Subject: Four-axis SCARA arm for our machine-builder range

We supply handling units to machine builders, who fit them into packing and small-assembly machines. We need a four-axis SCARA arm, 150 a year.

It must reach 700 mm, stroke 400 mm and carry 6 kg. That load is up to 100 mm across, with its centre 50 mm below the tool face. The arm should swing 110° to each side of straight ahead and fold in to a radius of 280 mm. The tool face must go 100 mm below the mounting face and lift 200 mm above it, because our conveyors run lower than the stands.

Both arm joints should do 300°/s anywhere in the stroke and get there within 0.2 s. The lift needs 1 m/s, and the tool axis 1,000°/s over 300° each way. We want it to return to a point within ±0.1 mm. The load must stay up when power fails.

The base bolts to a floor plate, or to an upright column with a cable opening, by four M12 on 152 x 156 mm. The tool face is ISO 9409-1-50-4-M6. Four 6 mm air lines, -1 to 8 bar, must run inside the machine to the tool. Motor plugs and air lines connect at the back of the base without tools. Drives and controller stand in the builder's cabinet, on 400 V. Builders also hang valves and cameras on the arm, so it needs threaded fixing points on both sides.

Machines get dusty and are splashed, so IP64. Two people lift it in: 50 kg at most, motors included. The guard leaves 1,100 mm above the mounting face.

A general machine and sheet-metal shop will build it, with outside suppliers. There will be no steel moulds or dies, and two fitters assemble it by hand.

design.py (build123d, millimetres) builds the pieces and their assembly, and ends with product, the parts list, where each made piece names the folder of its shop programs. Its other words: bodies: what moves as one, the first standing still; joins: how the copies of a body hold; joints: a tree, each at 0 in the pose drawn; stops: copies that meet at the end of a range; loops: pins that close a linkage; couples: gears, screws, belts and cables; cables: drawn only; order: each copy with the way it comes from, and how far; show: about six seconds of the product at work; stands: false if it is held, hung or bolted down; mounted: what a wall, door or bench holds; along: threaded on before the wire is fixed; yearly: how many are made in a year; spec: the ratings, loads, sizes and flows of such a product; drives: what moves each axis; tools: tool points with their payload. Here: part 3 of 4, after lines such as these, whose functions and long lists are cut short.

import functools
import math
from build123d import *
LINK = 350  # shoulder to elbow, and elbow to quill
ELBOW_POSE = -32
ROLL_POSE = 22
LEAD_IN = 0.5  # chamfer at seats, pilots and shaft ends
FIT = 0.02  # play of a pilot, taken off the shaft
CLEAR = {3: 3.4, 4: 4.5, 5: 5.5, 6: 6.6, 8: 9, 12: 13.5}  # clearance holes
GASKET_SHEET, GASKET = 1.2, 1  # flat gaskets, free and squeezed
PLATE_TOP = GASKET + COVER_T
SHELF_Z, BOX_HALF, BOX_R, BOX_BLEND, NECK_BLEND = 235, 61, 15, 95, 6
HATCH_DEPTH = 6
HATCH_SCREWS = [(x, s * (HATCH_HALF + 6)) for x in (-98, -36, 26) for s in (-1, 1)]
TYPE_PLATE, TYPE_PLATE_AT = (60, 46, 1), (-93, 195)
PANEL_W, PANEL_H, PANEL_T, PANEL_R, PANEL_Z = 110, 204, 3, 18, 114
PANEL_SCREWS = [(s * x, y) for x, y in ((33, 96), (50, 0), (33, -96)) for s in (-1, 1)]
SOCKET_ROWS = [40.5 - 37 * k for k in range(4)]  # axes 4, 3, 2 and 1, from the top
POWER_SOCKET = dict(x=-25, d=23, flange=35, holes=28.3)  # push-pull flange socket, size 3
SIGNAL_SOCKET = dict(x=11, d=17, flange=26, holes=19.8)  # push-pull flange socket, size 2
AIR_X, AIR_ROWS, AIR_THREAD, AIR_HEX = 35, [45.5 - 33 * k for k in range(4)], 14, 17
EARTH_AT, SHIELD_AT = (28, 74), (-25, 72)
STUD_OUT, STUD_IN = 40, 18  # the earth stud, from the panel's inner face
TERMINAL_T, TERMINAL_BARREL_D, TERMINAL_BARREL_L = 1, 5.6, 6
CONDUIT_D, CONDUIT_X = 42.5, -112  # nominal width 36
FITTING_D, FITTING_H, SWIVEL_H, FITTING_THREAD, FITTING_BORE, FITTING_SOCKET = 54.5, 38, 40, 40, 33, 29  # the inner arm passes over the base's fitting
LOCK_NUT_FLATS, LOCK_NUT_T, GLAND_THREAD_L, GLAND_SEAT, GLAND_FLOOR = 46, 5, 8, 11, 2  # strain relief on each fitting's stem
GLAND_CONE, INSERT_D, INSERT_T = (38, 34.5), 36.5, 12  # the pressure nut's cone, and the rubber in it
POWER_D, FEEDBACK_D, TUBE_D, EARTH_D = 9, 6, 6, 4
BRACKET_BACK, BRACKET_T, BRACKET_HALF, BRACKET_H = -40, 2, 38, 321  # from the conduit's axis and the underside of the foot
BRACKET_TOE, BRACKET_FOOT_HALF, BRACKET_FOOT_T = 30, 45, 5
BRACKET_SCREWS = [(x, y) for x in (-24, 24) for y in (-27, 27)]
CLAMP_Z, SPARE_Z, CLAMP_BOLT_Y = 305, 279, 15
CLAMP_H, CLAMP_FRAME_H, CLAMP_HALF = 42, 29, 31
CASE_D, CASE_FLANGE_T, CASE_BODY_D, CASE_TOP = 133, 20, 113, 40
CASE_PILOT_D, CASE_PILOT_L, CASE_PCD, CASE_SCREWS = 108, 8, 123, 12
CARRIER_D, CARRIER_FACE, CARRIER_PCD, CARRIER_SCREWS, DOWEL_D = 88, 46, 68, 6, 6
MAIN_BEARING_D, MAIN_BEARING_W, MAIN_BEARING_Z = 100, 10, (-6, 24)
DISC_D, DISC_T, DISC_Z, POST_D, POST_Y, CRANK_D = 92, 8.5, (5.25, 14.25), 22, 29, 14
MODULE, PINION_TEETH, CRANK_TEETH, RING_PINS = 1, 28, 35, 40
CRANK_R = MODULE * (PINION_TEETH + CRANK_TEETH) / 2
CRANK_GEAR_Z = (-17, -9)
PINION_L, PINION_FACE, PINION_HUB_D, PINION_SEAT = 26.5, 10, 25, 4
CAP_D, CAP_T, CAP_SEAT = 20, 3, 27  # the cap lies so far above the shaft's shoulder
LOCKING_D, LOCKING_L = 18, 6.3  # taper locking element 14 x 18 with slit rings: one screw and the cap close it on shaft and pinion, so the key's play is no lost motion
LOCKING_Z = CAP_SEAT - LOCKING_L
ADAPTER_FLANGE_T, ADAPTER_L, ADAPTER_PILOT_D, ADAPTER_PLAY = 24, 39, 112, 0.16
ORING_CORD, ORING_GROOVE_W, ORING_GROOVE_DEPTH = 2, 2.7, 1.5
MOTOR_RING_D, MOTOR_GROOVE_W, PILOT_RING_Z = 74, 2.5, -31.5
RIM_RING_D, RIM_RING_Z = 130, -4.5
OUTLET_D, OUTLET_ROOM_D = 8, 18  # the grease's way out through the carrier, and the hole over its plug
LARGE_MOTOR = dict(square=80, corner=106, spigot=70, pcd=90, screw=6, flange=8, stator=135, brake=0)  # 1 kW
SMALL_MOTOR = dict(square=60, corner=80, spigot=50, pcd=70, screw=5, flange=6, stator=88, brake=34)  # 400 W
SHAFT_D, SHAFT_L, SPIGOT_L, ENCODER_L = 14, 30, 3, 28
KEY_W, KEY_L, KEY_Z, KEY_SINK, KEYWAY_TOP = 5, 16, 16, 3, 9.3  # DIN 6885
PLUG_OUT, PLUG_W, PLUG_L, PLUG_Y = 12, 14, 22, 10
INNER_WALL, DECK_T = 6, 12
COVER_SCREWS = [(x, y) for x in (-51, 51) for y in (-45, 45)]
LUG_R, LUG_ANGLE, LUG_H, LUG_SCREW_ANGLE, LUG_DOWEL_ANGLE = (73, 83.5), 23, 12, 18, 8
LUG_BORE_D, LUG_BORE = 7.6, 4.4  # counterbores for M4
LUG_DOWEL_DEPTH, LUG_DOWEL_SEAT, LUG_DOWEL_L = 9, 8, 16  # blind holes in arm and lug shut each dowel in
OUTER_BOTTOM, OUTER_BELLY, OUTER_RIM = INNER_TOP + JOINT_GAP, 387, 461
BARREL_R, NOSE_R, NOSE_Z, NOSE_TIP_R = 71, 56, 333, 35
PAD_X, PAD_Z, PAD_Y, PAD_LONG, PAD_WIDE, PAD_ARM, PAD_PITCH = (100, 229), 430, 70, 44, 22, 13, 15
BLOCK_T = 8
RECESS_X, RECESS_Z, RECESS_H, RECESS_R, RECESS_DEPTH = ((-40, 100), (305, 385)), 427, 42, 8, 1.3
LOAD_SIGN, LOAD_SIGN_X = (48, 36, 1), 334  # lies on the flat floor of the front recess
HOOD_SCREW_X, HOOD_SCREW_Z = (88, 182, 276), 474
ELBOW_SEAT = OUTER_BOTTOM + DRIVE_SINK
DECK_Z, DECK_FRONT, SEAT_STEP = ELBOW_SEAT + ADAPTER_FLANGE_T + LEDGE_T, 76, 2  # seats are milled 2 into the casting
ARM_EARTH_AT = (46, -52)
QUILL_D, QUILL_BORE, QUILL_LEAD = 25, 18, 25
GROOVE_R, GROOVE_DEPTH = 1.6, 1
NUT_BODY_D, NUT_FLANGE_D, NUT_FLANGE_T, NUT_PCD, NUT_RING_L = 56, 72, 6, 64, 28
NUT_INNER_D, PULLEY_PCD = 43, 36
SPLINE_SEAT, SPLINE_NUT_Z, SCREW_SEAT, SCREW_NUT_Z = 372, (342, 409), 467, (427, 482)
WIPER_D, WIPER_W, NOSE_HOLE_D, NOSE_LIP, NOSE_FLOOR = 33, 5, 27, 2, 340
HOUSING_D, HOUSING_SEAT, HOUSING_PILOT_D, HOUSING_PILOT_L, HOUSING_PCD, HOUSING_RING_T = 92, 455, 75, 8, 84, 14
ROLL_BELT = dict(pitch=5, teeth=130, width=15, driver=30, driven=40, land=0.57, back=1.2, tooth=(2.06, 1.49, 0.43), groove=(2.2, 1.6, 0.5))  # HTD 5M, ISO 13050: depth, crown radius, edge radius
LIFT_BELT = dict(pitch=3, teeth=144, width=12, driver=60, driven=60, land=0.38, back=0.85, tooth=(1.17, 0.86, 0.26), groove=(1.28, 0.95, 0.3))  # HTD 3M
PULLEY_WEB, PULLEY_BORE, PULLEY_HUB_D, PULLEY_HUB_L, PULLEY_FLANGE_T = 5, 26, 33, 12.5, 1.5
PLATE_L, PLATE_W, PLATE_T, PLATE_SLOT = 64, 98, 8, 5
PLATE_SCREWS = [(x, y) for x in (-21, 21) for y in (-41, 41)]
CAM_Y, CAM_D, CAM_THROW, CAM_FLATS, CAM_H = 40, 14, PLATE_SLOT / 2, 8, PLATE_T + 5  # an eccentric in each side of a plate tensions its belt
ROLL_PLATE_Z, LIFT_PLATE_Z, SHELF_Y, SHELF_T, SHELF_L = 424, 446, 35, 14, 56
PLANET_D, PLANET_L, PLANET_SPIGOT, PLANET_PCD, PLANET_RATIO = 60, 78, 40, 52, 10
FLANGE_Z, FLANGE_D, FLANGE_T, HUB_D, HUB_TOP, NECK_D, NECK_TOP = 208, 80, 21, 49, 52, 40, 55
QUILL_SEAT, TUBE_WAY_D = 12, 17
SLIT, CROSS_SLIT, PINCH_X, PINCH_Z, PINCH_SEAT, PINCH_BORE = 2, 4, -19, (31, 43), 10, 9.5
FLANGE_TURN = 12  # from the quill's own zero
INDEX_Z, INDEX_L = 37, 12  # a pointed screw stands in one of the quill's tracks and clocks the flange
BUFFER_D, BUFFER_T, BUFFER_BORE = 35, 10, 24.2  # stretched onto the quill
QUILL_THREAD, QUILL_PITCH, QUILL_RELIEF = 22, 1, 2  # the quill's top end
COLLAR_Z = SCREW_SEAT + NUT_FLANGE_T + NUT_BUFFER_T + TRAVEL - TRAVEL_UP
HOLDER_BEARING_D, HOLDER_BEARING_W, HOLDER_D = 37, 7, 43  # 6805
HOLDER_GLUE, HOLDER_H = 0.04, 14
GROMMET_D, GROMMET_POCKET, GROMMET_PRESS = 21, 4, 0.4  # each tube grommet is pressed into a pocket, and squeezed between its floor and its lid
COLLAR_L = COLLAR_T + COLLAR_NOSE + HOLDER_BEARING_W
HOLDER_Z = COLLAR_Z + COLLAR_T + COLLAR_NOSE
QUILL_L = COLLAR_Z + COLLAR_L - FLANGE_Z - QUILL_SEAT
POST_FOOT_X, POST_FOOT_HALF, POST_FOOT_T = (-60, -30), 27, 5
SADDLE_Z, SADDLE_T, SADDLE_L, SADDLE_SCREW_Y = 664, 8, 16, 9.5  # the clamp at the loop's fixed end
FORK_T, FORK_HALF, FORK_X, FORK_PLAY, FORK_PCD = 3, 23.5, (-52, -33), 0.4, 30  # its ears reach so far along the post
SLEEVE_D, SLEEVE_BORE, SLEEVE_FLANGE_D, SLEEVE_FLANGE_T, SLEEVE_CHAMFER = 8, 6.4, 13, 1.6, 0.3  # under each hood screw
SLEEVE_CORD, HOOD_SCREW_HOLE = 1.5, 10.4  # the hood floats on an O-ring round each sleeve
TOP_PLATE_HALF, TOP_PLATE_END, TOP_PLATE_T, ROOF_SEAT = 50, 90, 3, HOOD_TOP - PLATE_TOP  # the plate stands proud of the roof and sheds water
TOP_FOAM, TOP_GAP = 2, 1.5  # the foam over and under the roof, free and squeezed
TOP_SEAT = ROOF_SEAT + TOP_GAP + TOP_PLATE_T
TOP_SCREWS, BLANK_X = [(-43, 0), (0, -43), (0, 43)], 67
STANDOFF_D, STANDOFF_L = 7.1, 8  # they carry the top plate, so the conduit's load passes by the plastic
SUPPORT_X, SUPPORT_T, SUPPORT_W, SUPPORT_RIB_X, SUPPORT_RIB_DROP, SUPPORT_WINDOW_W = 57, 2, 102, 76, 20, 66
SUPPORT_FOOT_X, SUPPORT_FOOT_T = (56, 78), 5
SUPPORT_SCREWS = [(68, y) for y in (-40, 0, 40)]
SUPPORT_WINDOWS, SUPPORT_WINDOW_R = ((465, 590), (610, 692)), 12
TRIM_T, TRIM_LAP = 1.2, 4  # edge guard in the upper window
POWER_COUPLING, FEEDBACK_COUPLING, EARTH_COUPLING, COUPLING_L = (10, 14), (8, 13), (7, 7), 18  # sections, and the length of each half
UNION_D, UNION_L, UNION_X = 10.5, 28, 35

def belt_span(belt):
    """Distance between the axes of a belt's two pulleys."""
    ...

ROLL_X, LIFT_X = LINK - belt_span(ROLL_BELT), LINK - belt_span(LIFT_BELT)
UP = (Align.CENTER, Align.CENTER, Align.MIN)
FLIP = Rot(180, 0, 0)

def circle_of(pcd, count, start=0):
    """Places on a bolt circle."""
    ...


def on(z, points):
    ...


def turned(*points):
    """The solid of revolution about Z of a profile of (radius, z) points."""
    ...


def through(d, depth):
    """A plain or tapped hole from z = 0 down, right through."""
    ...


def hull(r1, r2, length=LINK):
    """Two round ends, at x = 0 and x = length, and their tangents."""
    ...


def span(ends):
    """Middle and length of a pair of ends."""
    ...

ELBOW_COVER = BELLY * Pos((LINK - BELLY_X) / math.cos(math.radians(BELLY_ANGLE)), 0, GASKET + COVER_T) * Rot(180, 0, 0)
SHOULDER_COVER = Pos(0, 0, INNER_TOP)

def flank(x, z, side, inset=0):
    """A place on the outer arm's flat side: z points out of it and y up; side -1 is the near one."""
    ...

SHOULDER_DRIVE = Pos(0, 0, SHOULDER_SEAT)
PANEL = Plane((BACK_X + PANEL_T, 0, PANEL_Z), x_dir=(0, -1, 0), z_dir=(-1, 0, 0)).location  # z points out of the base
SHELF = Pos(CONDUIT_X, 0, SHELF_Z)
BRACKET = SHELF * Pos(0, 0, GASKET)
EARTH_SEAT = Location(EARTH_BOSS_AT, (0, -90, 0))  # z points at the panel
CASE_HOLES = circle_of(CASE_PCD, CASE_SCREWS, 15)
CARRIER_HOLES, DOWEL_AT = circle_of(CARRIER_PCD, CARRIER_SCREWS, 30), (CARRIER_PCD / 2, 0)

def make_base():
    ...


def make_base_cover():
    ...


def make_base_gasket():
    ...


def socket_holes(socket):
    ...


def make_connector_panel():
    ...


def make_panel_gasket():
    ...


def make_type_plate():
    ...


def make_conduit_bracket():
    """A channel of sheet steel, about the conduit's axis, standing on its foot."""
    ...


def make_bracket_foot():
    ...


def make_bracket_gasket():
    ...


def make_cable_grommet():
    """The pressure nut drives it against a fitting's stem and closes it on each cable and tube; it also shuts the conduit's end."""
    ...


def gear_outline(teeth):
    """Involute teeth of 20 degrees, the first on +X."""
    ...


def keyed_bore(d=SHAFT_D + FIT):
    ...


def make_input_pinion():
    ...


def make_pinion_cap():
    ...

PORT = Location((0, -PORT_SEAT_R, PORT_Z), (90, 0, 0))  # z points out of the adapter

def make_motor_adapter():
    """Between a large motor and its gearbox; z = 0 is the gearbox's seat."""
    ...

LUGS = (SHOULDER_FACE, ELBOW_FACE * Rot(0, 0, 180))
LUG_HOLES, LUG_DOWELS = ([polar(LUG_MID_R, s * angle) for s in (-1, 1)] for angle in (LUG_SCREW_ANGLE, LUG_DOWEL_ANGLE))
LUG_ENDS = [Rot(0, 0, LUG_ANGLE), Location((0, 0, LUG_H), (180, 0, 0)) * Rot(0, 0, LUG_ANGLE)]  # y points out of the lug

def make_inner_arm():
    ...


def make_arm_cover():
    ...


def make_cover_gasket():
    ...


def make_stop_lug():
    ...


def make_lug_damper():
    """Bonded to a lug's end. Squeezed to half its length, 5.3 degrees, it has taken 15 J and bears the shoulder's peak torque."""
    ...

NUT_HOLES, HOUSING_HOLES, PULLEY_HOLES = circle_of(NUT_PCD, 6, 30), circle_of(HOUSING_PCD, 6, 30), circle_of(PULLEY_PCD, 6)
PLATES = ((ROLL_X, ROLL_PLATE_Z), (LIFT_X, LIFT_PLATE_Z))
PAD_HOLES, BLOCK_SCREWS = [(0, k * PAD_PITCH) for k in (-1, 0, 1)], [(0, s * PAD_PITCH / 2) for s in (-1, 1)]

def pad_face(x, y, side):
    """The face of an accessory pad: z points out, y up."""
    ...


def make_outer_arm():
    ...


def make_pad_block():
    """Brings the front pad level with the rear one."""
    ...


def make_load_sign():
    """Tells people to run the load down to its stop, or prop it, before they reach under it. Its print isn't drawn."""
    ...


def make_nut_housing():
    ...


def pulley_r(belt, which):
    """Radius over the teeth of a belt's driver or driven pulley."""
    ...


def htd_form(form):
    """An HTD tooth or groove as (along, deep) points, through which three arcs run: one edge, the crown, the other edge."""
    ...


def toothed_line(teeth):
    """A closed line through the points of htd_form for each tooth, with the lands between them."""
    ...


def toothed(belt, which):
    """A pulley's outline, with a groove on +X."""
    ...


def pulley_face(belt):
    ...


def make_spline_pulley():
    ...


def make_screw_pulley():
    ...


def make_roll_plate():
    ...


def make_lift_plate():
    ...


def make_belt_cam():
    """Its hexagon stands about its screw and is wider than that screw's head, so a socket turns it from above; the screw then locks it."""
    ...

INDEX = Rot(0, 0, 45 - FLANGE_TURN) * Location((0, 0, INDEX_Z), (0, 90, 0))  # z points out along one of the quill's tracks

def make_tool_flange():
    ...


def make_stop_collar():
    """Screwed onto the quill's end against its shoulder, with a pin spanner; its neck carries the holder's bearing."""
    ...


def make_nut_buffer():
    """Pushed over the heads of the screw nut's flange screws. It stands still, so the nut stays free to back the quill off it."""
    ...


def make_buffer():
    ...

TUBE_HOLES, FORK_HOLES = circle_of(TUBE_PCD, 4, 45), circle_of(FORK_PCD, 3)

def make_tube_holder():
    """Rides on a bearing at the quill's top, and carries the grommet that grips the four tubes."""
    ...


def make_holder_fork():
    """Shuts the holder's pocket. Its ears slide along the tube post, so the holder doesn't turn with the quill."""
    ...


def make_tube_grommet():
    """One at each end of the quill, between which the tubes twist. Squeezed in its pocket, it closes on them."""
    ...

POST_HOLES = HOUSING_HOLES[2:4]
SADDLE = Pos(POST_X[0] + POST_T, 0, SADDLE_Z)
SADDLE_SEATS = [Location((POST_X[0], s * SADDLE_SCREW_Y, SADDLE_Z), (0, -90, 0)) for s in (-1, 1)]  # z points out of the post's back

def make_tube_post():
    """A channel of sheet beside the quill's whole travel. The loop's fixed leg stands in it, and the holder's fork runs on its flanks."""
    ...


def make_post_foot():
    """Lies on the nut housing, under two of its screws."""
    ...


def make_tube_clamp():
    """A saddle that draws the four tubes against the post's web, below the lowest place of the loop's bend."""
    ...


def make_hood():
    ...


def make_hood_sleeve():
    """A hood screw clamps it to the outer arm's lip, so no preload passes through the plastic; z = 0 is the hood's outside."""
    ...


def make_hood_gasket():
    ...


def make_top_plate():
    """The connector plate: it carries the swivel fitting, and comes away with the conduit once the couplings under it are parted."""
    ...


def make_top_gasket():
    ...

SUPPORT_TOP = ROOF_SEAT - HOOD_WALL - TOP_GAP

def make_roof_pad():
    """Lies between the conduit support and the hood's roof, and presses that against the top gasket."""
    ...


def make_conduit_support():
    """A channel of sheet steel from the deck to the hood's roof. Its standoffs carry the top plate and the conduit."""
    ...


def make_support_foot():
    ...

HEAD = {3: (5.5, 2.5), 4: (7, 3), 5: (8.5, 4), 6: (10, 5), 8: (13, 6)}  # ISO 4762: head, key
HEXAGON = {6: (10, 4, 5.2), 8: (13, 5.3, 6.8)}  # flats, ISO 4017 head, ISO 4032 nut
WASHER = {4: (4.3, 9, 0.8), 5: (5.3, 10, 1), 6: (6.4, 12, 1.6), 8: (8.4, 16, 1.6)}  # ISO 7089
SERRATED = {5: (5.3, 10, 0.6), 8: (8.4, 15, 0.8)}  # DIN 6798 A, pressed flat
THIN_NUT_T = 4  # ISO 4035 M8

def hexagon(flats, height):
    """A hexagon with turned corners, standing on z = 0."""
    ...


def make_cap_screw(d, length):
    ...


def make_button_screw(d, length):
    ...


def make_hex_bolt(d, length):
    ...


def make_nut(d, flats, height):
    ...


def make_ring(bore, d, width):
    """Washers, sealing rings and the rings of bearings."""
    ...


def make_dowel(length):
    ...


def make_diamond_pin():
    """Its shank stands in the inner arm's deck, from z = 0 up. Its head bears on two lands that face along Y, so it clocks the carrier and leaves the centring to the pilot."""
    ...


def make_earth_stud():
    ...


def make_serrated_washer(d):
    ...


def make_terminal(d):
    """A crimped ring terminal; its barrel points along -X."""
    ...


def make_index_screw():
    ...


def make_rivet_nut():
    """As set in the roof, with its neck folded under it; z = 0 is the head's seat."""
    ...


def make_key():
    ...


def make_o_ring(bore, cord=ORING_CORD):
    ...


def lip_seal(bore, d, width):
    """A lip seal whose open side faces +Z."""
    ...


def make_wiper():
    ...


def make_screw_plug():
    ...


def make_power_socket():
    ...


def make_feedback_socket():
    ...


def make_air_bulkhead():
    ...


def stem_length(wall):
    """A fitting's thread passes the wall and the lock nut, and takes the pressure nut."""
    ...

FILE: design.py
def make_conduit_fitting(height=FITTING_H, wall=BRACKET_FOOT_T):
    """z = 0 is its seat."""
    r, socket, thread, bore, end = FITTING_D / 2, CONDUIT_D / 2 + 0.25, FITTING_THREAD / 2, FITTING_BORE / 2, -stem_length(wall)
    floor = height - FITTING_SOCKET
    with BuildPart() as fitting:
        add(turned((bore, end), (thread - 1, end), (thread, end + 1), (thread, 0), (r, 0), (r, height - 22), (r - 1.2, height - 21), (r - 1.2, height - 5), (r, height - 4), (r - 0.6, height - 2.5),
                   (r, height - 1), (r - 1, height), (socket, height), (socket, floor), (bore, floor)))
        with Locations((0, 0, height - 13)):  # windows of the locking clip
            with PolarLocations(r, 4, 60):
                Box(5, 14, 6, mode=Mode.SUBTRACT)
    return fitting.part


def make_swivel_fitting():
    return make_conduit_fitting(SWIVEL_H, TOP_PLATE_T)  # its socket turns on its stem as the elbow moves; drawn as one piece


def make_pressure_nut():
    """z = 0 is the end of the fitting's stem, and z points away from it."""
    wide, narrow, end = GLAND_CONE[0] / 2, GLAND_CONE[1] / 2, GLAND_SEAT + GLAND_FLOOR
    with BuildPart() as nut:
        with Locations((0, 0, -GLAND_THREAD_L)):
            add(hexagon(LOCK_NUT_FLATS, GLAND_THREAD_L + end))
        thread, way_out = FITTING_THREAD / 2, FITTING_BORE / 2
        add(turned((0, -GLAND_THREAD_L), (thread, -GLAND_THREAD_L), (thread, 1.5), (wide, 1.5), (narrow, GLAND_SEAT), (way_out, GLAND_SEAT), (way_out + 1, end), (0, end)), mode=Mode.SUBTRACT)
    return nut.part


def make_edge_guard():
    """A length of U-profile, laid round the support's upper window; the sheet lies from z = 0 to its thickness."""
    tall = span(SUPPORT_WINDOWS[1])[1]
    with BuildPart() as guard:
        for z, thick, lap in ((-TRIM_T, TRIM_T, TRIM_LAP), (0, SUPPORT_T, 0), (SUPPORT_T, TRIM_T, TRIM_LAP)):
            with BuildSketch(Plane.XY.offset(z)):
                for grow, mode in ((lap, Mode.ADD), (-TRIM_T, Mode.SUBTRACT)):
                    RectangleRounded(tall + 2 * grow, SUPPORT_WINDOW_W + 2 * grow, SUPPORT_WINDOW_R + grow, mode=mode)
            extrude(amount=thick)
    return guard.part


def coupling_nose(section, play=0):
    """One corner is cut off, which keys the coupling."""
    with BuildSketch() as nose:
        Rectangle(*[size - 2 + 2 * play for size in section])
        chamfer(nose.vertices().sort_by_distance((*section, 0))[0], 1.5)
    return nose.sketch


def make_cable_socket(section):
    """The live half of a coupling, on the conduit's side, with its latch; z = 0 is the mating face. Its contacts aren't drawn"""
    with BuildPart() as socket:
        with BuildSketch():
            RectangleRounded(*section, 1)
        extrude(amount=COUPLING_L)
        extrude(coupling_nose(section), -COUPLING_L / 2)
        with Locations((section[0] / 2, 0, 0)):
            Box(1, 4, COUPLING_L - 2, align=(Align.MIN, Align.CENTER, Align.CENTER))
    return socket.part


def make_cable_plug(section):
    with BuildPart() as plug:
        with BuildSketch():
            RectangleRounded(*section, 1)
        extrude(amount=-COUPLING_L)
        extrude(coupling_nose(section, FIT), -COUPLING_L / 2, mode=Mode.SUBTRACT)
    return plug.part


def make_tube_union():
    """A straight push-in union with a release ring at each end, standing on z = 0."""
    r, tube, middle = UNION_D / 2, TUBE_D / 2, UNION_L / 2
    half = [(2, 1), (tube, 1), (tube, middle), (r - 0.5, middle), (r - 0.5, middle - 1), (r - 1.5, middle - 1), (r - 1.5, middle - 2.5), (r, middle - 2.5)]
    return turned(*[(x, middle + z) for x, z in half], *[(x, middle - z) for x, z in half[::-1]])


def make_conduit_clamp():
    """About the conduit's axis; its back lies on the bracket."""
    back, hinge = BRACKET_BACK + BRACKET_T, (4, -CLAMP_HALF + 1)
    with BuildPart() as clamp:
        Cylinder(CONDUIT_D / 2 + 3, CLAMP_H)
        Cylinder(CONDUIT_D / 2 + 5, CLAMP_H - 7)
        with Locations((back, 0, 0)):
            Box(-back, 2 * CLAMP_HALF - 8, CLAMP_FRAME_H, align=(Align.MIN, Align.CENTER, Align.CENTER))
        with BuildSketch(Plane.XY.offset(CLAMP_FRAME_H / 2 - 2), Plane.XY.offset(2 - CLAMP_FRAME_H / 2)):
            with Locations((4, 0)):
                RectangleRounded(48, 2 * CLAMP_HALF, 10)
        extrude(amount=2, both=True)
        with Locations(hinge, (hinge[0], -hinge[1])):  # hinge and latch
            Cylinder(8, CLAMP_FRAME_H)
        Cylinder(CONDUIT_D / 2, CLAMP_H, mode=Mode.SUBTRACT)
        with Locations(*[Location((back, s * CLAMP_BOLT_Y, 0), (0, -90, 0)) for s in (-1, 1)]):
            add(through(6, 13), mode=Mode.SUBTRACT)
    return clamp.part


# ================================================================ bought: servo motors, shaft along +Z from the flange
MOTOR_BORE = 0.6  # the stator's bore, as a share of the frame


def motor_frame(motor):
    """The housing's section, with a flute over each flange screw."""
    with BuildSketch() as frame:
        Rectangle(motor["square"], motor["square"])
        with PolarLocations(motor["pcd"] / 2 + 10, 4, 45):
            SlotCenterToCenter(20, HEAD[motor["screw"]][0] + 2, mode=Mode.SUBTRACT)
    return frame.sketch


def motor_length(motor):
    return motor["stator"] + motor["brake"] + ENCODER_L


def plug_at(motor, side):
    """Where a cable leaves one of the motor's two plugs, toward its tail."""
    return -motor["square"] / 2 - PLUG_OUT / 2, side * PLUG_Y, -motor["stator"]


def make_motor_stator(motor):
    bore, length = MOTOR_BORE * motor["square"] / 2, motor["stator"]
    with BuildPart() as stator:
        with BuildSketch():
            Rectangle(motor["square"], motor["square"])
            Circle(motor["corner"] / 2, mode=Mode.INTERSECT)
            with Locations(*circle_of(motor["pcd"], 4, 45)):
                Circle(CLEAR[motor["screw"]] / 2, mode=Mode.SUBTRACT)
        extrude(amount=-motor["flange"])
        extrude(motor_frame(motor), -length)
        spigot = (motor["spigot"] - FIT) / 2
        add(turned((0, 0), (spigot, 0), (spigot, SPIGOT_L - LEAD_IN), (spigot - LEAD_IN, SPIGOT_L), (0, SPIGOT_L)))
        with Locations(plug_at(motor, -1), plug_at(motor, 1)):
            Box(PLUG_OUT, PLUG_W, PLUG_L, align=UP)
        journal = JOURNAL_D / 2 + FIT
        add(turned((0, SPIGOT_L), (journal, SPIGOT_L), (journal, -14), (bore, -14), (bore, 12 - length), (journal, 12 - length), (journal, -length), (0, -length)), mode=Mode.SUBTRACT)
    return stator.part


JOURNAL_D, KEY_SEAT = 17, Location((SHAFT_D / 2 - KEY_SINK, 0, KEY_Z), (0, 90, 0))


def make_motor_rotor(motor):
    core, length, r, journal = MOTOR_BORE * motor["square"] / 2 - 0.5, motor["stator"], SHAFT_D / 2, JOURNAL_D / 2
    tail = -motor_length(motor) + 10
    with BuildPart() as rotor:
        add(turned((0, SHAFT_L), (r - LEAD_IN, SHAFT_L), (r, SHAFT_L - LEAD_IN), (r, PINION_SEAT), (journal, PINION_SEAT), (journal, -14.1), (core, -14.1), (core, 12.1 - length), (journal, 12.1 - length),
                   (journal, -length - motor["brake"]), (4, -length - motor["brake"]), (4, tail), (0, tail)))
        with Locations(KEY_SEAT):
            add(make_key(), mode=Mode.SUBTRACT)
        with Locations((0, 0, SHAFT_L)):
            add(through(5, 12.5), mode=Mode.SUBTRACT)
    return rotor.part


def make_motor_brake(motor):
    with BuildPart() as brake:
        extrude(Pos(0, 0, -motor["stator"]) * motor_frame(motor), -motor["brake"])
        with Locations((0, 0, -motor["stator"])):
            Hole(JOURNAL_D / 2 + 0.2)
    return brake.part


def make_motor_encoder(motor):
    r, top, end = 0.46 * motor["square"], ENCODER_L - motor_length(motor), -motor_length(motor)
    return turned((JOURNAL_D / 2 + 1, top), (r, top), (r, end + 3), (r - 3, end), (0, end), (0, end + 8), (JOURNAL_D / 2 + 1, end + 8))


# ================================================================ bought: two-stage cycloidal gearbox, output toward +Z
CRANKS = [(CRANK_R, 0), (-CRANK_R, 0)]
POSTS = [(0, POST_Y), (0, -POST_Y)]
GEARBOX_SEAL_W = 5


def make_gearbox_case():
    pilot, rim, body, seat, pins, c = (CASE_PILOT_D - FIT) / 2, CASE_D / 2, CASE_BODY_D / 2, MAIN_BEARING_D / 2, DISC_D / 2 + 0.1, LEAD_IN
    low, high = MAIN_BEARING_Z[0] + MAIN_BEARING_W, MAIN_BEARING_Z[1]
    with BuildPart() as case:
        add(turned((seat, -CASE_PILOT_L), (pilot - c, -CASE_PILOT_L), (pilot, c - CASE_PILOT_L), (pilot, 0), (rim, 0), (rim, CASE_FLANGE_T - c), (rim - c, CASE_FLANGE_T), (body, CASE_FLANGE_T),
                   (body, CASE_TOP - c), (body - c, CASE_TOP), (seat, CASE_TOP), (seat, high), (pins, high), (pins, low), (seat, low)))
        with Locations(*on(CASE_FLANGE_T, CASE_HOLES)):
            add(through(CLEAR[5], CASE_FLANGE_T), mode=Mode.SUBTRACT)
    return case.part


def make_gearbox_carrier():
    r, low, high = (CARRIER_D - FIT) / 2, DISC_Z[0] - 0.25, DISC_Z[1] + DISC_T + 0.25
    with BuildPart() as carrier:
        add(turned((0, high), (r, high), (r, CARRIER_FACE - LEAD_IN), (r - LEAD_IN, CARRIER_FACE), (0, CARRIER_FACE)))
        add(turned((12, 1 - CASE_PILOT_L), (r, 1 - CASE_PILOT_L), (r, low), (12, low)))
        with Locations(*on(low, POSTS)):
            Cylinder(POST_D / 2, high - low, align=UP)
        with Locations(*on(-CASE_PILOT_L, CRANKS)):
            Cylinder(CRANK_D / 2 + FIT, CASE_PILOT_L + high + 6.1, align=UP, mode=Mode.SUBTRACT)
        with Locations(*on(CARRIER_FACE, CARRIER_HOLES)):
            add(through(8, 16), mode=Mode.SUBTRACT)
        with Locations(*on(CARRIER_FACE, [DOWEL_AT])):
            add(through(DOWEL_D, 8), mode=Mode.SUBTRACT)
        with Locations((0, 0, CARRIER_FACE)):  # grease outlet, M10 x 1: it vents the shoulder and drains the elbow
            add(through(10, 10), mode=Mode.SUBTRACT)
            add(through(OUTLET_D, CARRIER_FACE - high), mode=Mode.SUBTRACT)
    return carrier.part


def make_cycloid_disc():
    with BuildPart() as disc:  # its lobes, the cranks' eccentrics and the case's pins aren't drawn
        with BuildSketch():
            Circle(DISC_D / 2)
            Circle(12, mode=Mode.SUBTRACT)
            with Locations(*POSTS):
                Circle(POST_D / 2 + 2, mode=Mode.SUBTRACT)
            with Locations(*CRANKS):
                Circle(CRANK_D / 2 + FIT, mode=Mode.SUBTRACT)
        extrude(amount=DISC_T)
    return disc.part


def make_crank_gear():
    with BuildPart() as crank:
        extrude(Pos(0, 0, CRANK_GEAR_Z[0]) * gear_outline(CRANK_TEETH), CRANK_GEAR_Z[1] - CRANK_GEAR_Z[0])
        shoulder = 0.9 - CASE_PILOT_L
        add(turned((0, CRANK_GEAR_Z[1]), (9, CRANK_GEAR_Z[1]), (9, shoulder), (CRANK_D / 2, shoulder), (CRANK_D / 2, DISC_Z[1] + DISC_T + 6.25), (0, DISC_Z[1] + DISC_T + 6.25)))
    return crank.part


def make_main_bearing():
    """The outer ring with its balls; the inner race is ground into the carrier."""
    return make_ring(CARRIER_D + FIT, MAIN_BEARING_D, MAIN_BEARING_W)


def make_gearbox_seal():
    return lip_seal(CARRIER_D - 1.4, MAIN_BEARING_D + 0.2, GEARBOX_SEAL_W)  # drawn free: its lip presses on the carrier


# ================================================================ bought: planetary gearbox of the roll axis, output toward +Z
SUN_Z, SUN_D = (PINION_SEAT - PLANET_L, -40), 24


def make_planet_case():
    r, spigot = PLANET_D / 2, (PLANET_SPIGOT - FIT) / 2
    with BuildPart() as case:
        add(turned((0, SPIGOT_L), (spigot - LEAD_IN, SPIGOT_L), (spigot, SPIGOT_L - LEAD_IN), (spigot, 0), (r, 0), (r, -PLANET_L), (0, -PLANET_L)))
        with BuildSketch(Plane.XY.offset(-PLANET_L)):
            RectangleRounded(SMALL_MOTOR["square"], SMALL_MOTOR["square"], 5)
            with Locations(*circle_of(SMALL_MOTOR["pcd"], 4, 45)):
                Circle(5 / 2, mode=Mode.SUBTRACT)
        extrude(amount=16)
        recess, journal = SMALL_MOTOR["spigot"] / 2, JOURNAL_D / 2 + FIT
        add(turned((0, SPIGOT_L), (journal, SPIGOT_L), (journal, -14), (22, -14), (22, SUN_Z[1]), (SUN_D / 2 + 0.1, SUN_Z[1]), (SUN_D / 2 + 0.1, 3.5 - PLANET_L), (recess, 3.5 - PLANET_L), (recess, -PLANET_L), (0, -PLANET_L)), mode=Mode.SUBTRACT)
        with Locations(*circle_of(PLANET_PCD, 4, 45)):
            add(through(5, 10), mode=Mode.SUBTRACT)
    return case.part


def make_planet_output():
    r, journal = SHAFT_D / 2, JOURNAL_D / 2
    with BuildPart() as output:
        add(turned((0, SHAFT_L), (r - LEAD_IN, SHAFT_L), (r, SHAFT_L - LEAD_IN), (r, PINION_SEAT), (journal, PINION_SEAT), (journal, -14.1), (21.5, -14.1), (21.5, SUN_Z[1] + 0.1), (0, SUN_Z[1] + 0.1)))
        with Locations(KEY_SEAT):
            add(make_key(), mode=Mode.SUBTRACT)
        with Locations((0, 0, SHAFT_L)):
            add(through(5, 12.5), mode=Mode.SUBTRACT)
    return output.part


def make_planet_input():
    with BuildPart() as hub:
        with Locations((0, 0, SUN_Z[0])):
            Cylinder(SUN_D / 2, SUN_Z[1] - SUN_Z[0], align=UP)
        extrude(Pos(0, 0, SUN_Z[0]) * keyed_bore(), SHAFT_L - PINION_SEAT + 1, mode=Mode.SUBTRACT)
    return hub.part


# ================================================================ bought: belts and motor pulleys
def belt_path(belt, s, h=0):
    """The point s along the belt, clockwise from where it leaves the driver, and h outside its pitch line."""
    r1, r2 = (belt[n] * belt["pitch"] / (2 * math.pi) for n in ("driver", "driven"))
    c = belt_span(belt)
    a = math.asin((r1 - r2) / c)
    run, wrap = c * math.cos(a), r2 * (math.pi - 2 * a)
    s %= belt["teeth"] * belt["pitch"]
    if s < run:
        return (r1 + h) * math.sin(a) + s * math.cos(a), (r1 + h) * math.cos(a) - s * math.sin(a)
    if s < run + wrap:
        t = math.pi / 2 - a - (s - run) / r2
        return c + (r2 + h) * math.cos(t), (r2 + h) * math.sin(t)
    if s < 2 * run + wrap:
        return c + (r2 + h) * math.sin(a) - (s - run - wrap) * math.cos(a), -(r2 + h) * math.cos(a) - (s - run - wrap) * math.sin(a)
    t = a - math.pi / 2 - (s - 2 * run - wrap) / r1
    return (r1 + h) * math.cos(t), (r1 + h) * math.sin(t)


def belt_phase(belt, driven_turn):
    """Where the belt's first tooth lies, and how far the driver is turned, when the driven pulley has a groove at driven_turn."""
    r1, r2 = (belt[n] * belt["pitch"] / (2 * math.pi) for n in ("driver", "driven"))
    a = math.asin((r1 - r2) / belt_span(belt))
    first = (belt_span(belt) * math.cos(a) + r2 * (math.pi / 2 - a - math.radians(driven_turn))) % belt["pitch"]
    return first, math.degrees(math.pi / 2 - a - first / r1) % (360 / belt["driver"])


def make_belt(belt, driven_turn):
    """Round the driver at the origin and the driven pulley on +X."""
    first, land = belt_phase(belt, driven_turn)[0], belt["land"] - 0.02
    r1, r2 = (belt[n] * belt["pitch"] / (2 * math.pi) + belt["back"] for n in ("driver", "driven"))
    teeth = [[belt_path(belt, first + k * belt["pitch"] - u, -land - deep) for u, deep in htd_form(belt["tooth"])] for k in range(belt["teeth"], 0, -1)]
    with BuildPart() as part:
        with BuildSketch():
            add(hull(r1, r2, belt_span(belt)))
            make_face(toothed_line(teeth).edges(), mode=Mode.SUBTRACT)
        extrude(amount=belt["width"] / 2, both=True)
    return part.part


def make_motor_pulley(belt):
    """Flanged and keyed. A cap in its counterbore draws it against the shaft's shoulder; z = 0 is the hub's end."""
    start = PULLEY_HUB_L + PULLEY_FLANGE_T
    with BuildPart() as pulley:
        Cylinder(PULLEY_HUB_D / 2, PULLEY_HUB_L, align=UP)
        with Locations((0, 0, PULLEY_HUB_L), (0, 0, start + pulley_face(belt))):
            Cylinder(pulley_r(belt, "driver") + 2.2, PULLEY_FLANGE_T, align=UP)
        extrude(Pos(0, 0, start) * toothed(belt, "driver"), pulley_face(belt))
        extrude(keyed_bore(), 2 * start + pulley_face(belt), mode=Mode.SUBTRACT)
        with Locations((0, 0, CAP_SEAT)):
            Cylinder(CAP_D / 2 + 0.5, pulley_face(belt), align=UP, mode=Mode.SUBTRACT)
    return pulley.part


# ================================================================ bought: ball screw spline
SPLINES = circle_of(QUILL_D + 2 * (GROOVE_R - GROOVE_DEPTH), 4, 45)


def make_quill():
    """One right-hand helix for the screw nut and four straight tracks for the spline nut. All run out over the threaded top end, so the screw nut is run on from there."""
    track, start = QUILL_D / 2 + GROOVE_R - GROOVE_DEPTH, NECK_TOP - QUILL_SEAT + BUFFER_T + QUILL_LEAD
    r, bore, end, shoulder, c = QUILL_D / 2, QUILL_BORE / 2, QUILL_THREAD / 2, QUILL_L - COLLAR_L, LEAD_IN
    leads = math.ceil((shoulder + GROOVE_R - start) / QUILL_LEAD)
    with BuildPart() as turn:
        with BuildSketch(Plane.XZ):
            with Locations((track, 0)):
                Circle(GROOVE_R - 0.2)
        sweep(path=Edge.make_helix(QUILL_LEAD, QUILL_LEAD, track), is_frenet=True)
    with BuildPart() as quill:
        add(turned((bore, 0), (r - c, 0), (r, c), (r, shoulder - 2 * c), (r - c / 2, shoulder), (end, shoulder), (end, QUILL_L - c), (end - c, QUILL_L), (bore + c, QUILL_L), (bore, QUILL_L - c)))
        with BuildSketch():
            with Locations(*SPLINES):
                Circle(GROOVE_R)
        extrude(amount=QUILL_L, mode=Mode.SUBTRACT)
        with Locations(*[Location((0, 0, start + k * QUILL_LEAD), (0, 0, 90)) for k in range(leads)]):
            add(turn.part, mode=Mode.SUBTRACT)
    return quill.part


def make_nut_bearing():
    """The support bearing round either nut; z = 0 is its flange's seat."""
    body, rim, bore, low = (NUT_BODY_D - FIT) / 2, NUT_FLANGE_D / 2, NUT_INNER_D / 2 + FIT, NUT_FLANGE_T - NUT_RING_L
    with BuildPart() as ring:
        add(turned((bore, low), (body - LEAD_IN, low), (body, low + LEAD_IN), (body, 0), (rim, 0), (rim, NUT_FLANGE_T), (bore, NUT_FLANGE_T), (bore, 1.1), (bore + 2.5, 1.1), (bore + 2.5, low + 4.9), (bore, low + 4.9)))
        with Locations(*on(NUT_FLANGE_T, NUT_HOLES)):
            add(through(CLEAR[4], NUT_FLANGE_T), mode=Mode.SUBTRACT)
    return ring.part


def quill_nut(ends, seat, pulley_end, ribs):
    """A nut that turns in its support bearing; z = 0 is that bearing's seat."""
    low, high, r, race = ends[0] - seat, ends[1] - seat, (NUT_INNER_D - FIT) / 2, NUT_FLANGE_T - NUT_RING_L + 5
    with BuildPart() as nut:
        add(turned((0, low), (r, low), (r, race), (r + 2.5, race), (r + 2.5, 1), (r, 1), (r, high), (0, high)))
        with BuildSketch(Plane.XY.offset(low)):
            Circle(QUILL_D / 2 + FIT)
            if ribs:  # the rows of balls that run in the quill's tracks
                with Locations(*SPLINES):
                    Circle(GROOVE_R - FIT, mode=Mode.SUBTRACT)
        extrude(amount=high - low, mode=Mode.SUBTRACT)
        with Locations(Pos(0, 0, high) if pulley_end > 0 else Pos(0, 0, low) * FLIP):
            with Locations(*PULLEY_HOLES):
                add(through(5, 9), mode=Mode.SUBTRACT)
    return nut.part


def make_spline_nut():
    return quill_nut(SPLINE_NUT_Z, SPLINE_SEAT, 1, True)


def make_screw_nut():
    return quill_nut(SCREW_NUT_Z, SCREW_SEAT, -1, False)


# ================================================================ places
OUTER = Location((LINK, 0, 0), (0, 0, ELBOW_POSE))  # the outer arm's frame
CASES = (SHOULDER_DRIVE, OUTER * Pos(0, 0, ELBOW_SEAT) * FLIP)
CARRIERS = (SHOULDER_DRIVE, Pos(LINK, 0, ELBOW_SEAT) * FLIP)
LARGE_MOTORS, LARGE_ROTORS = ([place * Pos(0, 0, -ADAPTER_L) for place in places] for places in (CASES, CARRIERS))
NOSE = OUTER * Pos(LINK, 0, 0)
QUILL = NOSE * Rot(0, 0, ROLL_POSE)
FLANGE = QUILL * Location((0, 0, FLANGE_Z), (0, 0, FLANGE_TURN))
HOLDER_TOP = NOSE * Pos(0, 0, HOLDER_Z + HOLDER_H)
ROLL_DRIVE, LIFT_DRIVE = (OUTER * Pos(x, 0, z + PLATE_T) * FLIP for x, z in PLATES)
ROLL_SHAFT, LIFT_SHAFT = ROLL_DRIVE * Rot(0, 0, -belt_phase(ROLL_BELT, ROLL_POSE)[1]), LIFT_DRIVE * Rot(0, 0, -belt_phase(LIFT_BELT, 0)[1])
SMALL_MOTORS = (ROLL_DRIVE * Pos(0, 0, -PLANET_L), LIFT_DRIVE)
SMALL_ROTORS = (SMALL_MOTORS[0], LIFT_SHAFT)
MOTOR_PULLEYS = [shaft * Pos(0, 0, PINION_SEAT) for shaft in (ROLL_SHAFT, LIFT_SHAFT)]
NUT_PULLEYS = (QUILL * Pos(0, 0, SPLINE_NUT_Z[1] + PULLEY_WEB), NOSE * Pos(0, 0, SCREW_NUT_Z[0] - PULLEY_WEB) * FLIP)
NUT_SEATS = (NOSE * Pos(0, 0, SPLINE_SEAT), NOSE * Pos(0, 0, SCREW_SEAT))
HATCH = Pos(0, 0, HATCH_DEPTH) * FLIP
ARM_COVERS = (SHOULDER_COVER, ELBOW_COVER)
ROOF = OUTER * Pos(0, 0, ROOF_SEAT)
HOOD_SEATS = [OUTER * flank(x, HOOD_SCREW_Z, side).location for side in (-1, 1) for x in HOOD_SCREW_X]
BLOCKS = [OUTER * pad_face(PAD_X[1], PAD_Y - BLOCK_T, side) for side in (-1, 1)]
LOAD_SIGNS = [OUTER * flank(LOAD_SIGN_X, RECESS_Z, side, RECESS_DEPTH).location for side in (-1, 1)]
CLAMP_SEATS = [BRACKET * Location((BRACKET_BACK, s * CLAMP_BOLT_Y, CLAMP_Z), (0, -90, 0)) for s in (-1, 1)]
PINCH_SEATS = [FLANGE * Location((PINCH_X, PINCH_SEAT, z), (-90, 0, 0)) for z in PINCH_Z]
PLATE_SEATS = [OUTER * Pos(x + dx, dy, z + PLATE_T) for x, z in PLATES for dx, dy in PLATE_SCREWS]
CAMS = [OUTER * Pos(x, 0, z) * Rot(0, 0, turn) * Pos(0, CAM_Y) for x, z in PLATES for turn in (0, 180)]
BRACKET_SEATS = [BRACKET * Pos(x, y, BRACKET_FOOT_T) for x, y in BRACKET_SCREWS]
SUPPORT_SEATS = [OUTER * Pos(x, y, DECK_Z + SUPPORT_FOOT_T) for x, y in SUPPORT_SCREWS]

FITTINGS = (BRACKET * Pos(0, 0, BRACKET_FOOT_T), OUTER * Pos(0, 0, TOP_SEAT))
EARTH, SHIELD = PANEL * Pos(*EARTH_AT), PANEL * Pos(*SHIELD_AT)
STEM_ENDS = [fitting * Pos(0, 0, -stem_length(wall)) for fitting, wall in zip(FITTINGS, (BRACKET_FOOT_T, TOP_PLATE_T))]
STUD_INSIDE, STUD_OUTSIDE = EARTH * FLIP, EARTH * Pos(0, 0, PANEL_T)  # z points away from the panel
STUD_TERMINALS = [STUD_INSIDE * Location((0, 0, SERRATED[8][2] + THIN_NUT_T + k * TERMINAL_T), (0, 0, turn)) for k, turn in enumerate((0, -45))]
STUD_TIER = SERRATED[8][2] + HEXAGON[8][2] + WASHER[8][2]  # serrated washer, nut and plain washer: two such lie under the outermost nut
STUD_TIERS = [STUD_OUTSIDE * Pos(0, 0, k * STUD_TIER) for k in (0, 1)]
EARTH_WASHERS = [*[tier * Pos(0, 0, STUD_TIER - WASHER[8][2]) for tier in STUD_TIERS], STUD_TERMINALS[1] * Pos(0, 0, TERMINAL_T)]
EARTH_SEATS = (EARTH_SEAT, OUTER * Pos(*ARM_EARTH_AT, DECK_Z))
PORTS = [*[case * PORT for case in CASES], *[carrier * Pos(0, 0, CARRIER_FACE) for carrier in CARRIERS]]
SHAFT_ENDS = [shaft * Pos(0, 0, PINION_SEAT + CAP_SEAT) for shaft in (*LARGE_ROTORS, ROLL_SHAFT, LIFT_SHAFT)]
POWER_COUPLINGS = [(-28, 48, 588), (-5, 59, 588), (20, -48, 588)]  # they hang in the harness, for the roll, the lift and the elbow motor
FEEDBACK_COUPLINGS = [(-16, 48, 580), (7, 59, 580), (8, -58, 588)]
EARTH_COUPLING_AT = (32, -58, 588)
UNIONS = [(1, 652), (-11, 664), (1, 664), (-11, 652)]  # y and z


def at(places, z=0, points=((0, 0),)):
    """Each of the places, raised by z, at each of the points."""
    return [place * Pos(x, y, z) for place in (places if isinstance(places, (list, tuple)) else [places]) for x, y in points]


def each(piece, places):
    return [place * piece for place in places]


if __name__ == "__main__":
    assembly = Compound(children=[
        Pos() * make_base(),  # Base-1
        HATCH * make_base_gasket(),  # Base gasket-1
        HATCH * Pos(0, 0, GASKET) * make_base_cover(),  # Base cover-1
        Location((TYPE_PLATE_AT[0], -BOX_HALF, TYPE_PLATE_AT[1]), (90, 0, 0)) * make_type_plate(),  # Type plate-1
        PANEL * Pos(0, 0, -GASKET) * make_panel_gasket(),  # Panel gasket-1
        PANEL * make_connector_panel(),  # Connector panel-1
        *each(make_power_socket(), at(PANEL, 0, [(POWER_SOCKET["x"], y) for y in SOCKET_ROWS])),  # Power socket
        *each(make_feedback_socket(), at(PANEL, 0, [(SIGNAL_SOCKET["x"], y) for y in SOCKET_ROWS])),  # Feedback socket
        *each(make_cap_screw(3, 8), at(PANEL, PANEL_T, socket_holes(POWER_SOCKET) + socket_holes(SIGNAL_SOCKET))),  # Socket screw
        *each(make_air_bulkhead(), [PANEL * Pos(AIR_X, y, PANEL_T) * Rot(0, 0, 90) for y in AIR_ROWS]),  # Air bulkhead
        *each(make_nut(AIR_THREAD, AIR_HEX, 4), [PANEL * Pos(AIR_X, y, -4) * Rot(0, 0, 90) for y in AIR_ROWS]),  # Bulkhead nut
        EARTH * Pos(0, 0, STUD_OUT) * make_earth_stud(),  # Earth stud-1
        *each(make_serrated_washer(8), [*STUD_TIERS, STUD_INSIDE]),  # Stud lock washer
        STUD_INSIDE * Pos(0, 0, SERRATED[8][2]) * make_nut(8, HEXAGON[8][0], THIN_NUT_T),  # Stud lock nut-1
        *each(make_terminal(8), STUD_TERMINALS),  # Stud terminal
        *each(make_ring(*WASHER[8]), EARTH_WASHERS),  # Earth washer
        *each(make_nut(8, *HEXAGON[8][::2]), at(STUD_TIERS, SERRATED[8][2]) + at(EARTH_WASHERS[1:], WASHER[8][2])),  # Earth nut
        SHIELD * FLIP * make_hex_bolt(6, 25),  # Shield stud-1
        SHIELD * Pos(0, 0, PANEL_T + WASHER[6][2]) * make_nut(6, *HEXAGON[6][::2]),  # Shield nut-1
        *each(make_terminal(5), EARTH_SEATS),  # Earth terminal
        *each(make_serrated_washer(5), at(EARTH_SEATS, TERMINAL_T)),  # Earth lock washer
        *each(make_cap_screw(5, 12), at(EARTH_SEATS, TERMINAL_T + SERRATED[5][2])),  # Earth screw
        BRACKET * make_conduit_bracket(),  # Conduit bracket-1
        BRACKET * make_bracket_foot(),  # Bracket foot-1
        SHELF * make_bracket_gasket(),  # Bracket gasket-1
        BRACKET * Pos(0, 0, CLAMP_Z) * make_conduit_clamp(),  # Conduit clamp-1
        *each(make_hex_bolt(6, 16), at(CLAMP_SEATS, WASHER[6][2])),  # Clamp bolt
        FITTINGS[0] * make_conduit_fitting(),  # Conduit fitting-1
        FITTINGS[1] * make_swivel_fitting(),  # Swivel fitting-1
        *each(make_nut(FITTING_THREAD, LOCK_NUT_FLATS, LOCK_NUT_T), at(FITTINGS[0], -BRACKET_FOOT_T - LOCK_NUT_T) + at(FITTINGS[1], -TOP_PLATE_T - LOCK_NUT_T)),  # Fitting nut
        *each(make_cable_grommet(), [STEM_ENDS[0] * Pos(0, 0, -INSERT_T), Location(STEM_ENDS[1].position, (0, 180, 0))]),  # Cable grommet
        *each(make_pressure_nut(), [end * FLIP for end in STEM_ENDS]),  # Pressure nut
        *each(make_cap_screw(5, 16), at(BRACKET_SEATS, WASHER[5][2])),  # Bracket screw
        # shoulder and elbow drives
        *each(make_motor_adapter(), CASES),  # Motor adapter
        *each(make_o_ring(CASE_PILOT_D), at(CASES, -ORING_GROOVE_DEPTH / 2)),  # Case O-ring
        *each(make_o_ring(CASE_PILOT_D), at(CASES, PILOT_RING_Z)),  # Adapter O-ring
        *each(make_o_ring(RIM_RING_D), at(CASES, RIM_RING_Z)),  # Rim O-ring
        *each(make_o_ring(MOTOR_RING_D), at(LARGE_MOTORS, ORING_GROOVE_DEPTH / 2)),  # Motor O-ring
        *each(make_ring(10, 14, 1), PORTS),  # Plug ring
        *each(make_screw_plug(), at(PORTS, 1)),  # Grease plug
        *each(make_motor_stator(LARGE_MOTOR), LARGE_MOTORS),  # Large motor stator
        *each(make_motor_encoder(LARGE_MOTOR), LARGE_MOTORS),  # Large motor encoder
        *each(make_motor_rotor(LARGE_MOTOR), LARGE_ROTORS),  # Large motor rotor
        *each(make_cap_screw(6, 20), [place * FLIP for place in at(LARGE_MOTORS, -LARGE_MOTOR["flange"], circle_of(LARGE_MOTOR["pcd"], 4, 45))]),  # Large motor screw
        *each(make_input_pinion(), at(LARGE_ROTORS, PINION_SEAT)),  # Input pinion
        *each(make_ring(SHAFT_D, LOCKING_D, LOCKING_L), at(LARGE_ROTORS, PINION_SEAT + LOCKING_Z)),  # Locking element
        *each(make_pinion_cap(), SHAFT_ENDS),  # Pinion cap
        *each(make_cap_screw(5, 12), at(SHAFT_ENDS[:2], CAP_T)),  # Pinion screw
        *each(make_gearbox_case(), CASES),  # Gearbox case
        *each(make_main_bearing(), [case * Pos(0, 0, z) for case in CASES for z in MAIN_BEARING_Z]),  # Gearbox main bearing
        *each(make_gearbox_seal(), [case * Pos(0, 0, CASE_TOP) * FLIP for case in CASES]),  # Gearbox seal
        *each(make_gearbox_carrier(), CARRIERS),  # Gearbox carrier
        *each(make_cycloid_disc(), [carrier * Pos(0, 0, z) for carrier in CARRIERS for z in DISC_Z]),  # Cycloid disc
        *each(make_crank_gear(), [carrier * Rot(0, 0, turn) * Pos(CRANK_R, 0) for carrier in CARRIERS for turn in (0, 180)]),  # Crank gear
        *each(make_cap_screw(5, 55), at(CASES, CASE_FLANGE_T, CASE_HOLES)),  # Case screw
        *each(make_ring(*WASHER[8]), at(CARRIERS, CARRIER_FACE + DECK_T, CARRIER_HOLES)),  # Carrier washer
        *each(make_cap_screw(8, 25), at(CARRIERS, CARRIER_FACE + DECK_T + WASHER[8][2], CARRIER_HOLES)),  # Carrier screw
        *each(make_diamond_pin(), at(CARRIERS, CARRIER_FACE, [DOWEL_AT])),  # Carrier dowel
        # inner arm
        Pos() * make_inner_arm(),  # Inner arm-1
        *each(make_cover_gasket(), ARM_COVERS),  # Cover gasket
        *each(make_arm_cover(), at(ARM_COVERS, GASKET)),  # Arm cover
        *each(make_stop_lug(), LUGS),  # Stop lug
        *each(make_cap_screw(4, 16), at(LUGS, LUG_H - LUG_BORE, LUG_HOLES)),  # Lug screw
        *each(make_dowel(LUG_DOWEL_L), at(LUGS, 0.5 - LUG_DOWEL_DEPTH, LUG_DOWELS)),  # Lug dowel
        *each(make_lug_damper(), [lug * end for lug in LUGS for end in LUG_ENDS]),  # Lug damper
        *each(make_ring(*WASHER[4]), at(ELBOW_COVER, PLATE_TOP, COVER_SCREWS)),  # Washer M4
        *each(make_cap_screw(4, 12), at(ELBOW_COVER, PLATE_TOP + WASHER[4][2], COVER_SCREWS)),  # Elbow cover screw
        # outer arm
        OUTER * make_outer_arm(),  # Outer arm-1
        *each(make_pad_block(), BLOCKS),  # Pad block
        *each(make_cap_screw(4, 10), at(BLOCKS, BLOCK_T - 4, BLOCK_SCREWS)),  # Block screw
        *each(make_load_sign(), LOAD_SIGNS),  # Load sign
        NOSE * Pos(0, 0, NOSE_Z + NOSE_LIP + WIPER_W) * FLIP * make_wiper(),  # Quill wiper-1
        NOSE * Pos(0, 0, HOUSING_SEAT) * make_nut_housing(),  # Nut housing-1
        *each(make_cap_screw(4, 25), [NOSE * Pos(*hole, SCREW_SEAT + POST_FOOT_T * (hole in POST_HOLES)) for hole in HOUSING_HOLES]),  # Housing screw
        NOSE * make_tube_post(),  # Tube post-1
        NOSE * Pos(0, 0, SCREW_SEAT) * make_post_foot(),  # Post foot-1
        NOSE * SADDLE * Pos(0, 0, -SADDLE_T / 2) * make_tube_clamp(),  # Tube clamp-1
        *each(make_cap_screw(3, 10), [NOSE * seat for seat in SADDLE_SEATS]),  # Tube clamp screw
        *each(make_nut_bearing(), NUT_SEATS),  # Nut support bearing
        *each(make_cap_screw(4, 16), at(NUT_SEATS, NUT_FLANGE_T, NUT_HOLES)),  # Nut flange screw
        QUILL * Pos(0, 0, SPLINE_SEAT) * make_spline_nut(),  # Ball spline nut-1
        NUT_SEATS[1] * make_screw_nut(),  # Ball screw nut-1
        NUT_PULLEYS[0] * make_spline_pulley(),  # Spline pulley-1
        NUT_PULLEYS[1] * make_screw_pulley(),  # Screw pulley-1
        *each(make_button_screw(5, 12), at(NUT_PULLEYS, 0, PULLEY_HOLES) + at(SHAFT_ENDS[2:], CAP_T)),  # Pulley screw
        OUTER * Pos(ROLL_X, 0, NUT_PULLEYS[0].position.Z - pulley_face(ROLL_BELT) / 2) * make_belt(ROLL_BELT, ROLL_POSE),  # Roll belt-1
        OUTER * Pos(LIFT_X, 0, NUT_PULLEYS[1].position.Z + pulley_face(LIFT_BELT) / 2) * make_belt(LIFT_BELT, 0),  # Lift belt-1
        OUTER * Pos(ROLL_X, 0, ROLL_PLATE_Z) * make_roll_plate(),  # Roll plate-1
        OUTER * Pos(LIFT_X, 0, LIFT_PLATE_Z) * make_lift_plate(),  # Lift plate-1
        *each(make_cap_screw(5, 20), at(PLATE_SEATS, WASHER[5][2])),  # Plate screw
        *each(make_belt_cam(), CAMS),  # Belt cam
        *each(make_cap_screw(4, 25), at(CAMS, CAM_H)),  # Cam screw
        ROLL_DRIVE * make_planet_case(),  # Roll gearbox case-1
        ROLL_SHAFT * make_planet_output(),  # Roll gearbox output-1
        ROLL_DRIVE * make_planet_input(),  # Roll gearbox input-1
        *each(make_cap_screw(5, 16), at(ROLL_DRIVE, PLATE_T, circle_of(PLANET_PCD, 4, 45))),  # Roll gearbox screw
        *each(make_motor_stator(SMALL_MOTOR), SMALL_MOTORS),  # Small motor stator
        *each(make_motor_brake(SMALL_MOTOR), SMALL_MOTORS),  # Small motor brake
        *each(make_motor_encoder(SMALL_MOTOR), SMALL_MOTORS),  # Small motor encoder
        *each(make_motor_rotor(SMALL_MOTOR), SMALL_ROTORS),  # Small motor rotor
        *each(make_cap_screw(5, 14), [place * FLIP for place in at(SMALL_MOTORS, -SMALL_MOTOR["flange"], circle_of(SMALL_MOTOR["pcd"], 4, 45))]),  # Small motor screw
        MOTOR_PULLEYS[0] * make_motor_pulley(ROLL_BELT),  # Roll drive pulley-1
        MOTOR_PULLEYS[1] * make_motor_pulley(LIFT_BELT),  # Lift drive pulley-1
        *each(make_key(), [shaft * KEY_SEAT for shaft in (*LARGE_ROTORS, *SMALL_ROTORS, ROLL_SHAFT)]),  # Shaft key
        # quill
        QUILL * Pos(0, 0, FLANGE_Z + QUILL_SEAT) * make_quill(),  # Quill-1
        FLANGE * make_tool_flange(),  # Tool flange-1
        QUILL * Pos(0, 0, COLLAR_Z) * make_stop_collar(),  # Stop collar-1
        *each(make_cap_screw(5, 25), PINCH_SEATS),  # Clamp screw
        FLANGE * INDEX * Pos(0, 0, QUILL_D / 2 - GROOVE_DEPTH + 0.08 + INDEX_L) * make_index_screw(),  # Index screw-1
        QUILL * Pos(0, 0, FLANGE_Z + NECK_TOP) * make_buffer(),  # Buffer-1
        NUT_SEATS[1] * Pos(0, 0, NUT_FLANGE_T) * make_nut_buffer(),  # Nut buffer-1
        NOSE * Pos(0, 0, HOLDER_Z) * make_ring(QUILL_D, 28.8, HOLDER_BEARING_W),  # Holder bearing inner-1
        NOSE * Pos(0, 0, HOLDER_Z) * make_ring(28.9, HOLDER_BEARING_D, HOLDER_BEARING_W),  # Holder bearing outer-1
        NOSE * Pos(0, 0, HOLDER_Z) * make_tube_holder(),  # Tube holder-1
        *each(make_tube_grommet(), at([HOLDER_TOP, NOSE * Pos(0, 0, FLANGE_Z + QUILL_SEAT)], -GROMMET_POCKET)),  # Tube grommet
        HOLDER_TOP * make_holder_fork(),  # Holder fork-1
        *each(make_cap_screw(3, 8), at(HOLDER_TOP, FORK_T, FORK_HOLES)),  # Fork screw
        # hood
        OUTER * make_conduit_support(),  # Conduit support-1
        OUTER * Location((SUPPORT_X, 0, span(SUPPORT_WINDOWS[1])[0]), (0, 90, 0)) * make_edge_guard(),  # Edge guard-1
        OUTER * Pos(0, 0, DECK_Z) * make_support_foot(),  # Support foot-1
        *each(make_cap_screw(5, 16), at(SUPPORT_SEATS, WASHER[5][2])),  # Support screw
        *each(make_ring(4, STANDOFF_D, STANDOFF_L), at(OUTER, SUPPORT_TOP - SUPPORT_T, TOP_SCREWS)),  # Standoff
        *each(make_cable_socket(POWER_COUPLING), [OUTER * Pos(place) for place in POWER_COUPLINGS]),  # Power coupling socket
        *each(make_cable_plug(POWER_COUPLING), [OUTER * Pos(place) for place in POWER_COUPLINGS]),  # Power coupling plug
        *each(make_cable_socket(FEEDBACK_COUPLING), [OUTER * Pos(place) for place in FEEDBACK_COUPLINGS]),  # Feedback coupling socket
        *each(make_cable_plug(FEEDBACK_COUPLING), [OUTER * Pos(place) for place in FEEDBACK_COUPLINGS]),  # Feedback coupling plug
        OUTER * Pos(EARTH_COUPLING_AT) * make_cable_socket(EARTH_COUPLING),  # Earth coupling socket-1
        OUTER * Pos(EARTH_COUPLING_AT) * make_cable_plug(EARTH_COUPLING),  # Earth coupling plug-1
        *each(make_tube_union(), [OUTER * Location((UNION_X, y, z), (0, 90, 0)) for y, z in UNIONS]),  # Tube union
        OUTER * Pos(0, 0, OUTER_RIM) * make_hood_gasket(),  # Hood gasket-1
        OUTER * Pos(0, 0, SUPPORT_TOP) * make_roof_pad(),  # Roof pad-1
        OUTER * make_hood(),  # Hood-1
        ROOF * make_top_gasket(),  # Top gasket-1
        ROOF * Pos(0, 0, TOP_GAP) * make_top_plate(),  # Top plate-1
        FITTINGS[1] * Pos(BLANK_X, 0) * make_button_screw(8, 20),  # Blanking screw-1
        ROOF * Pos(BLANK_X, 0) * make_rivet_nut(),  # Blanking nut-1
        *each(make_hood_sleeve(), HOOD_SEATS),  # Hood sleeve
        *each(make_o_ring(SLEEVE_D, SLEEVE_CORD), at(HOOD_SEATS, -SLEEVE_CORD / 2)),  # Sleeve O-ring
        *each(make_button_screw(6, 16), at(HOOD_SEATS, SLEEVE_FLANGE_T)),  # Hood screw
        *each(make_button_screw(4, 10), at(HATCH, PLATE_TOP, HATCH_SCREWS) + at(PANEL, PANEL_T, PANEL_SCREWS) + at(SHOULDER_COVER, PLATE_TOP, COVER_SCREWS)),  # Cover screw
        *each(make_button_screw(4, 10), at(FITTINGS[1], 0, TOP_SCREWS)),  # Top screw
        *each(make_ring(*WASHER[5]), [*BRACKET_SEATS, *PLATE_SEATS, *SUPPORT_SEATS]),  # Washer M5
        *each(make_ring(*WASHER[6]), [SHIELD * Pos(0, 0, PANEL_T), *CLAMP_SEATS]),  # Washer M6
    ])


# ================================================================ product
def named(name, first=1, last=None):
    return [f"{name}-{k}" for k in range(first, (last or first) + 1)]
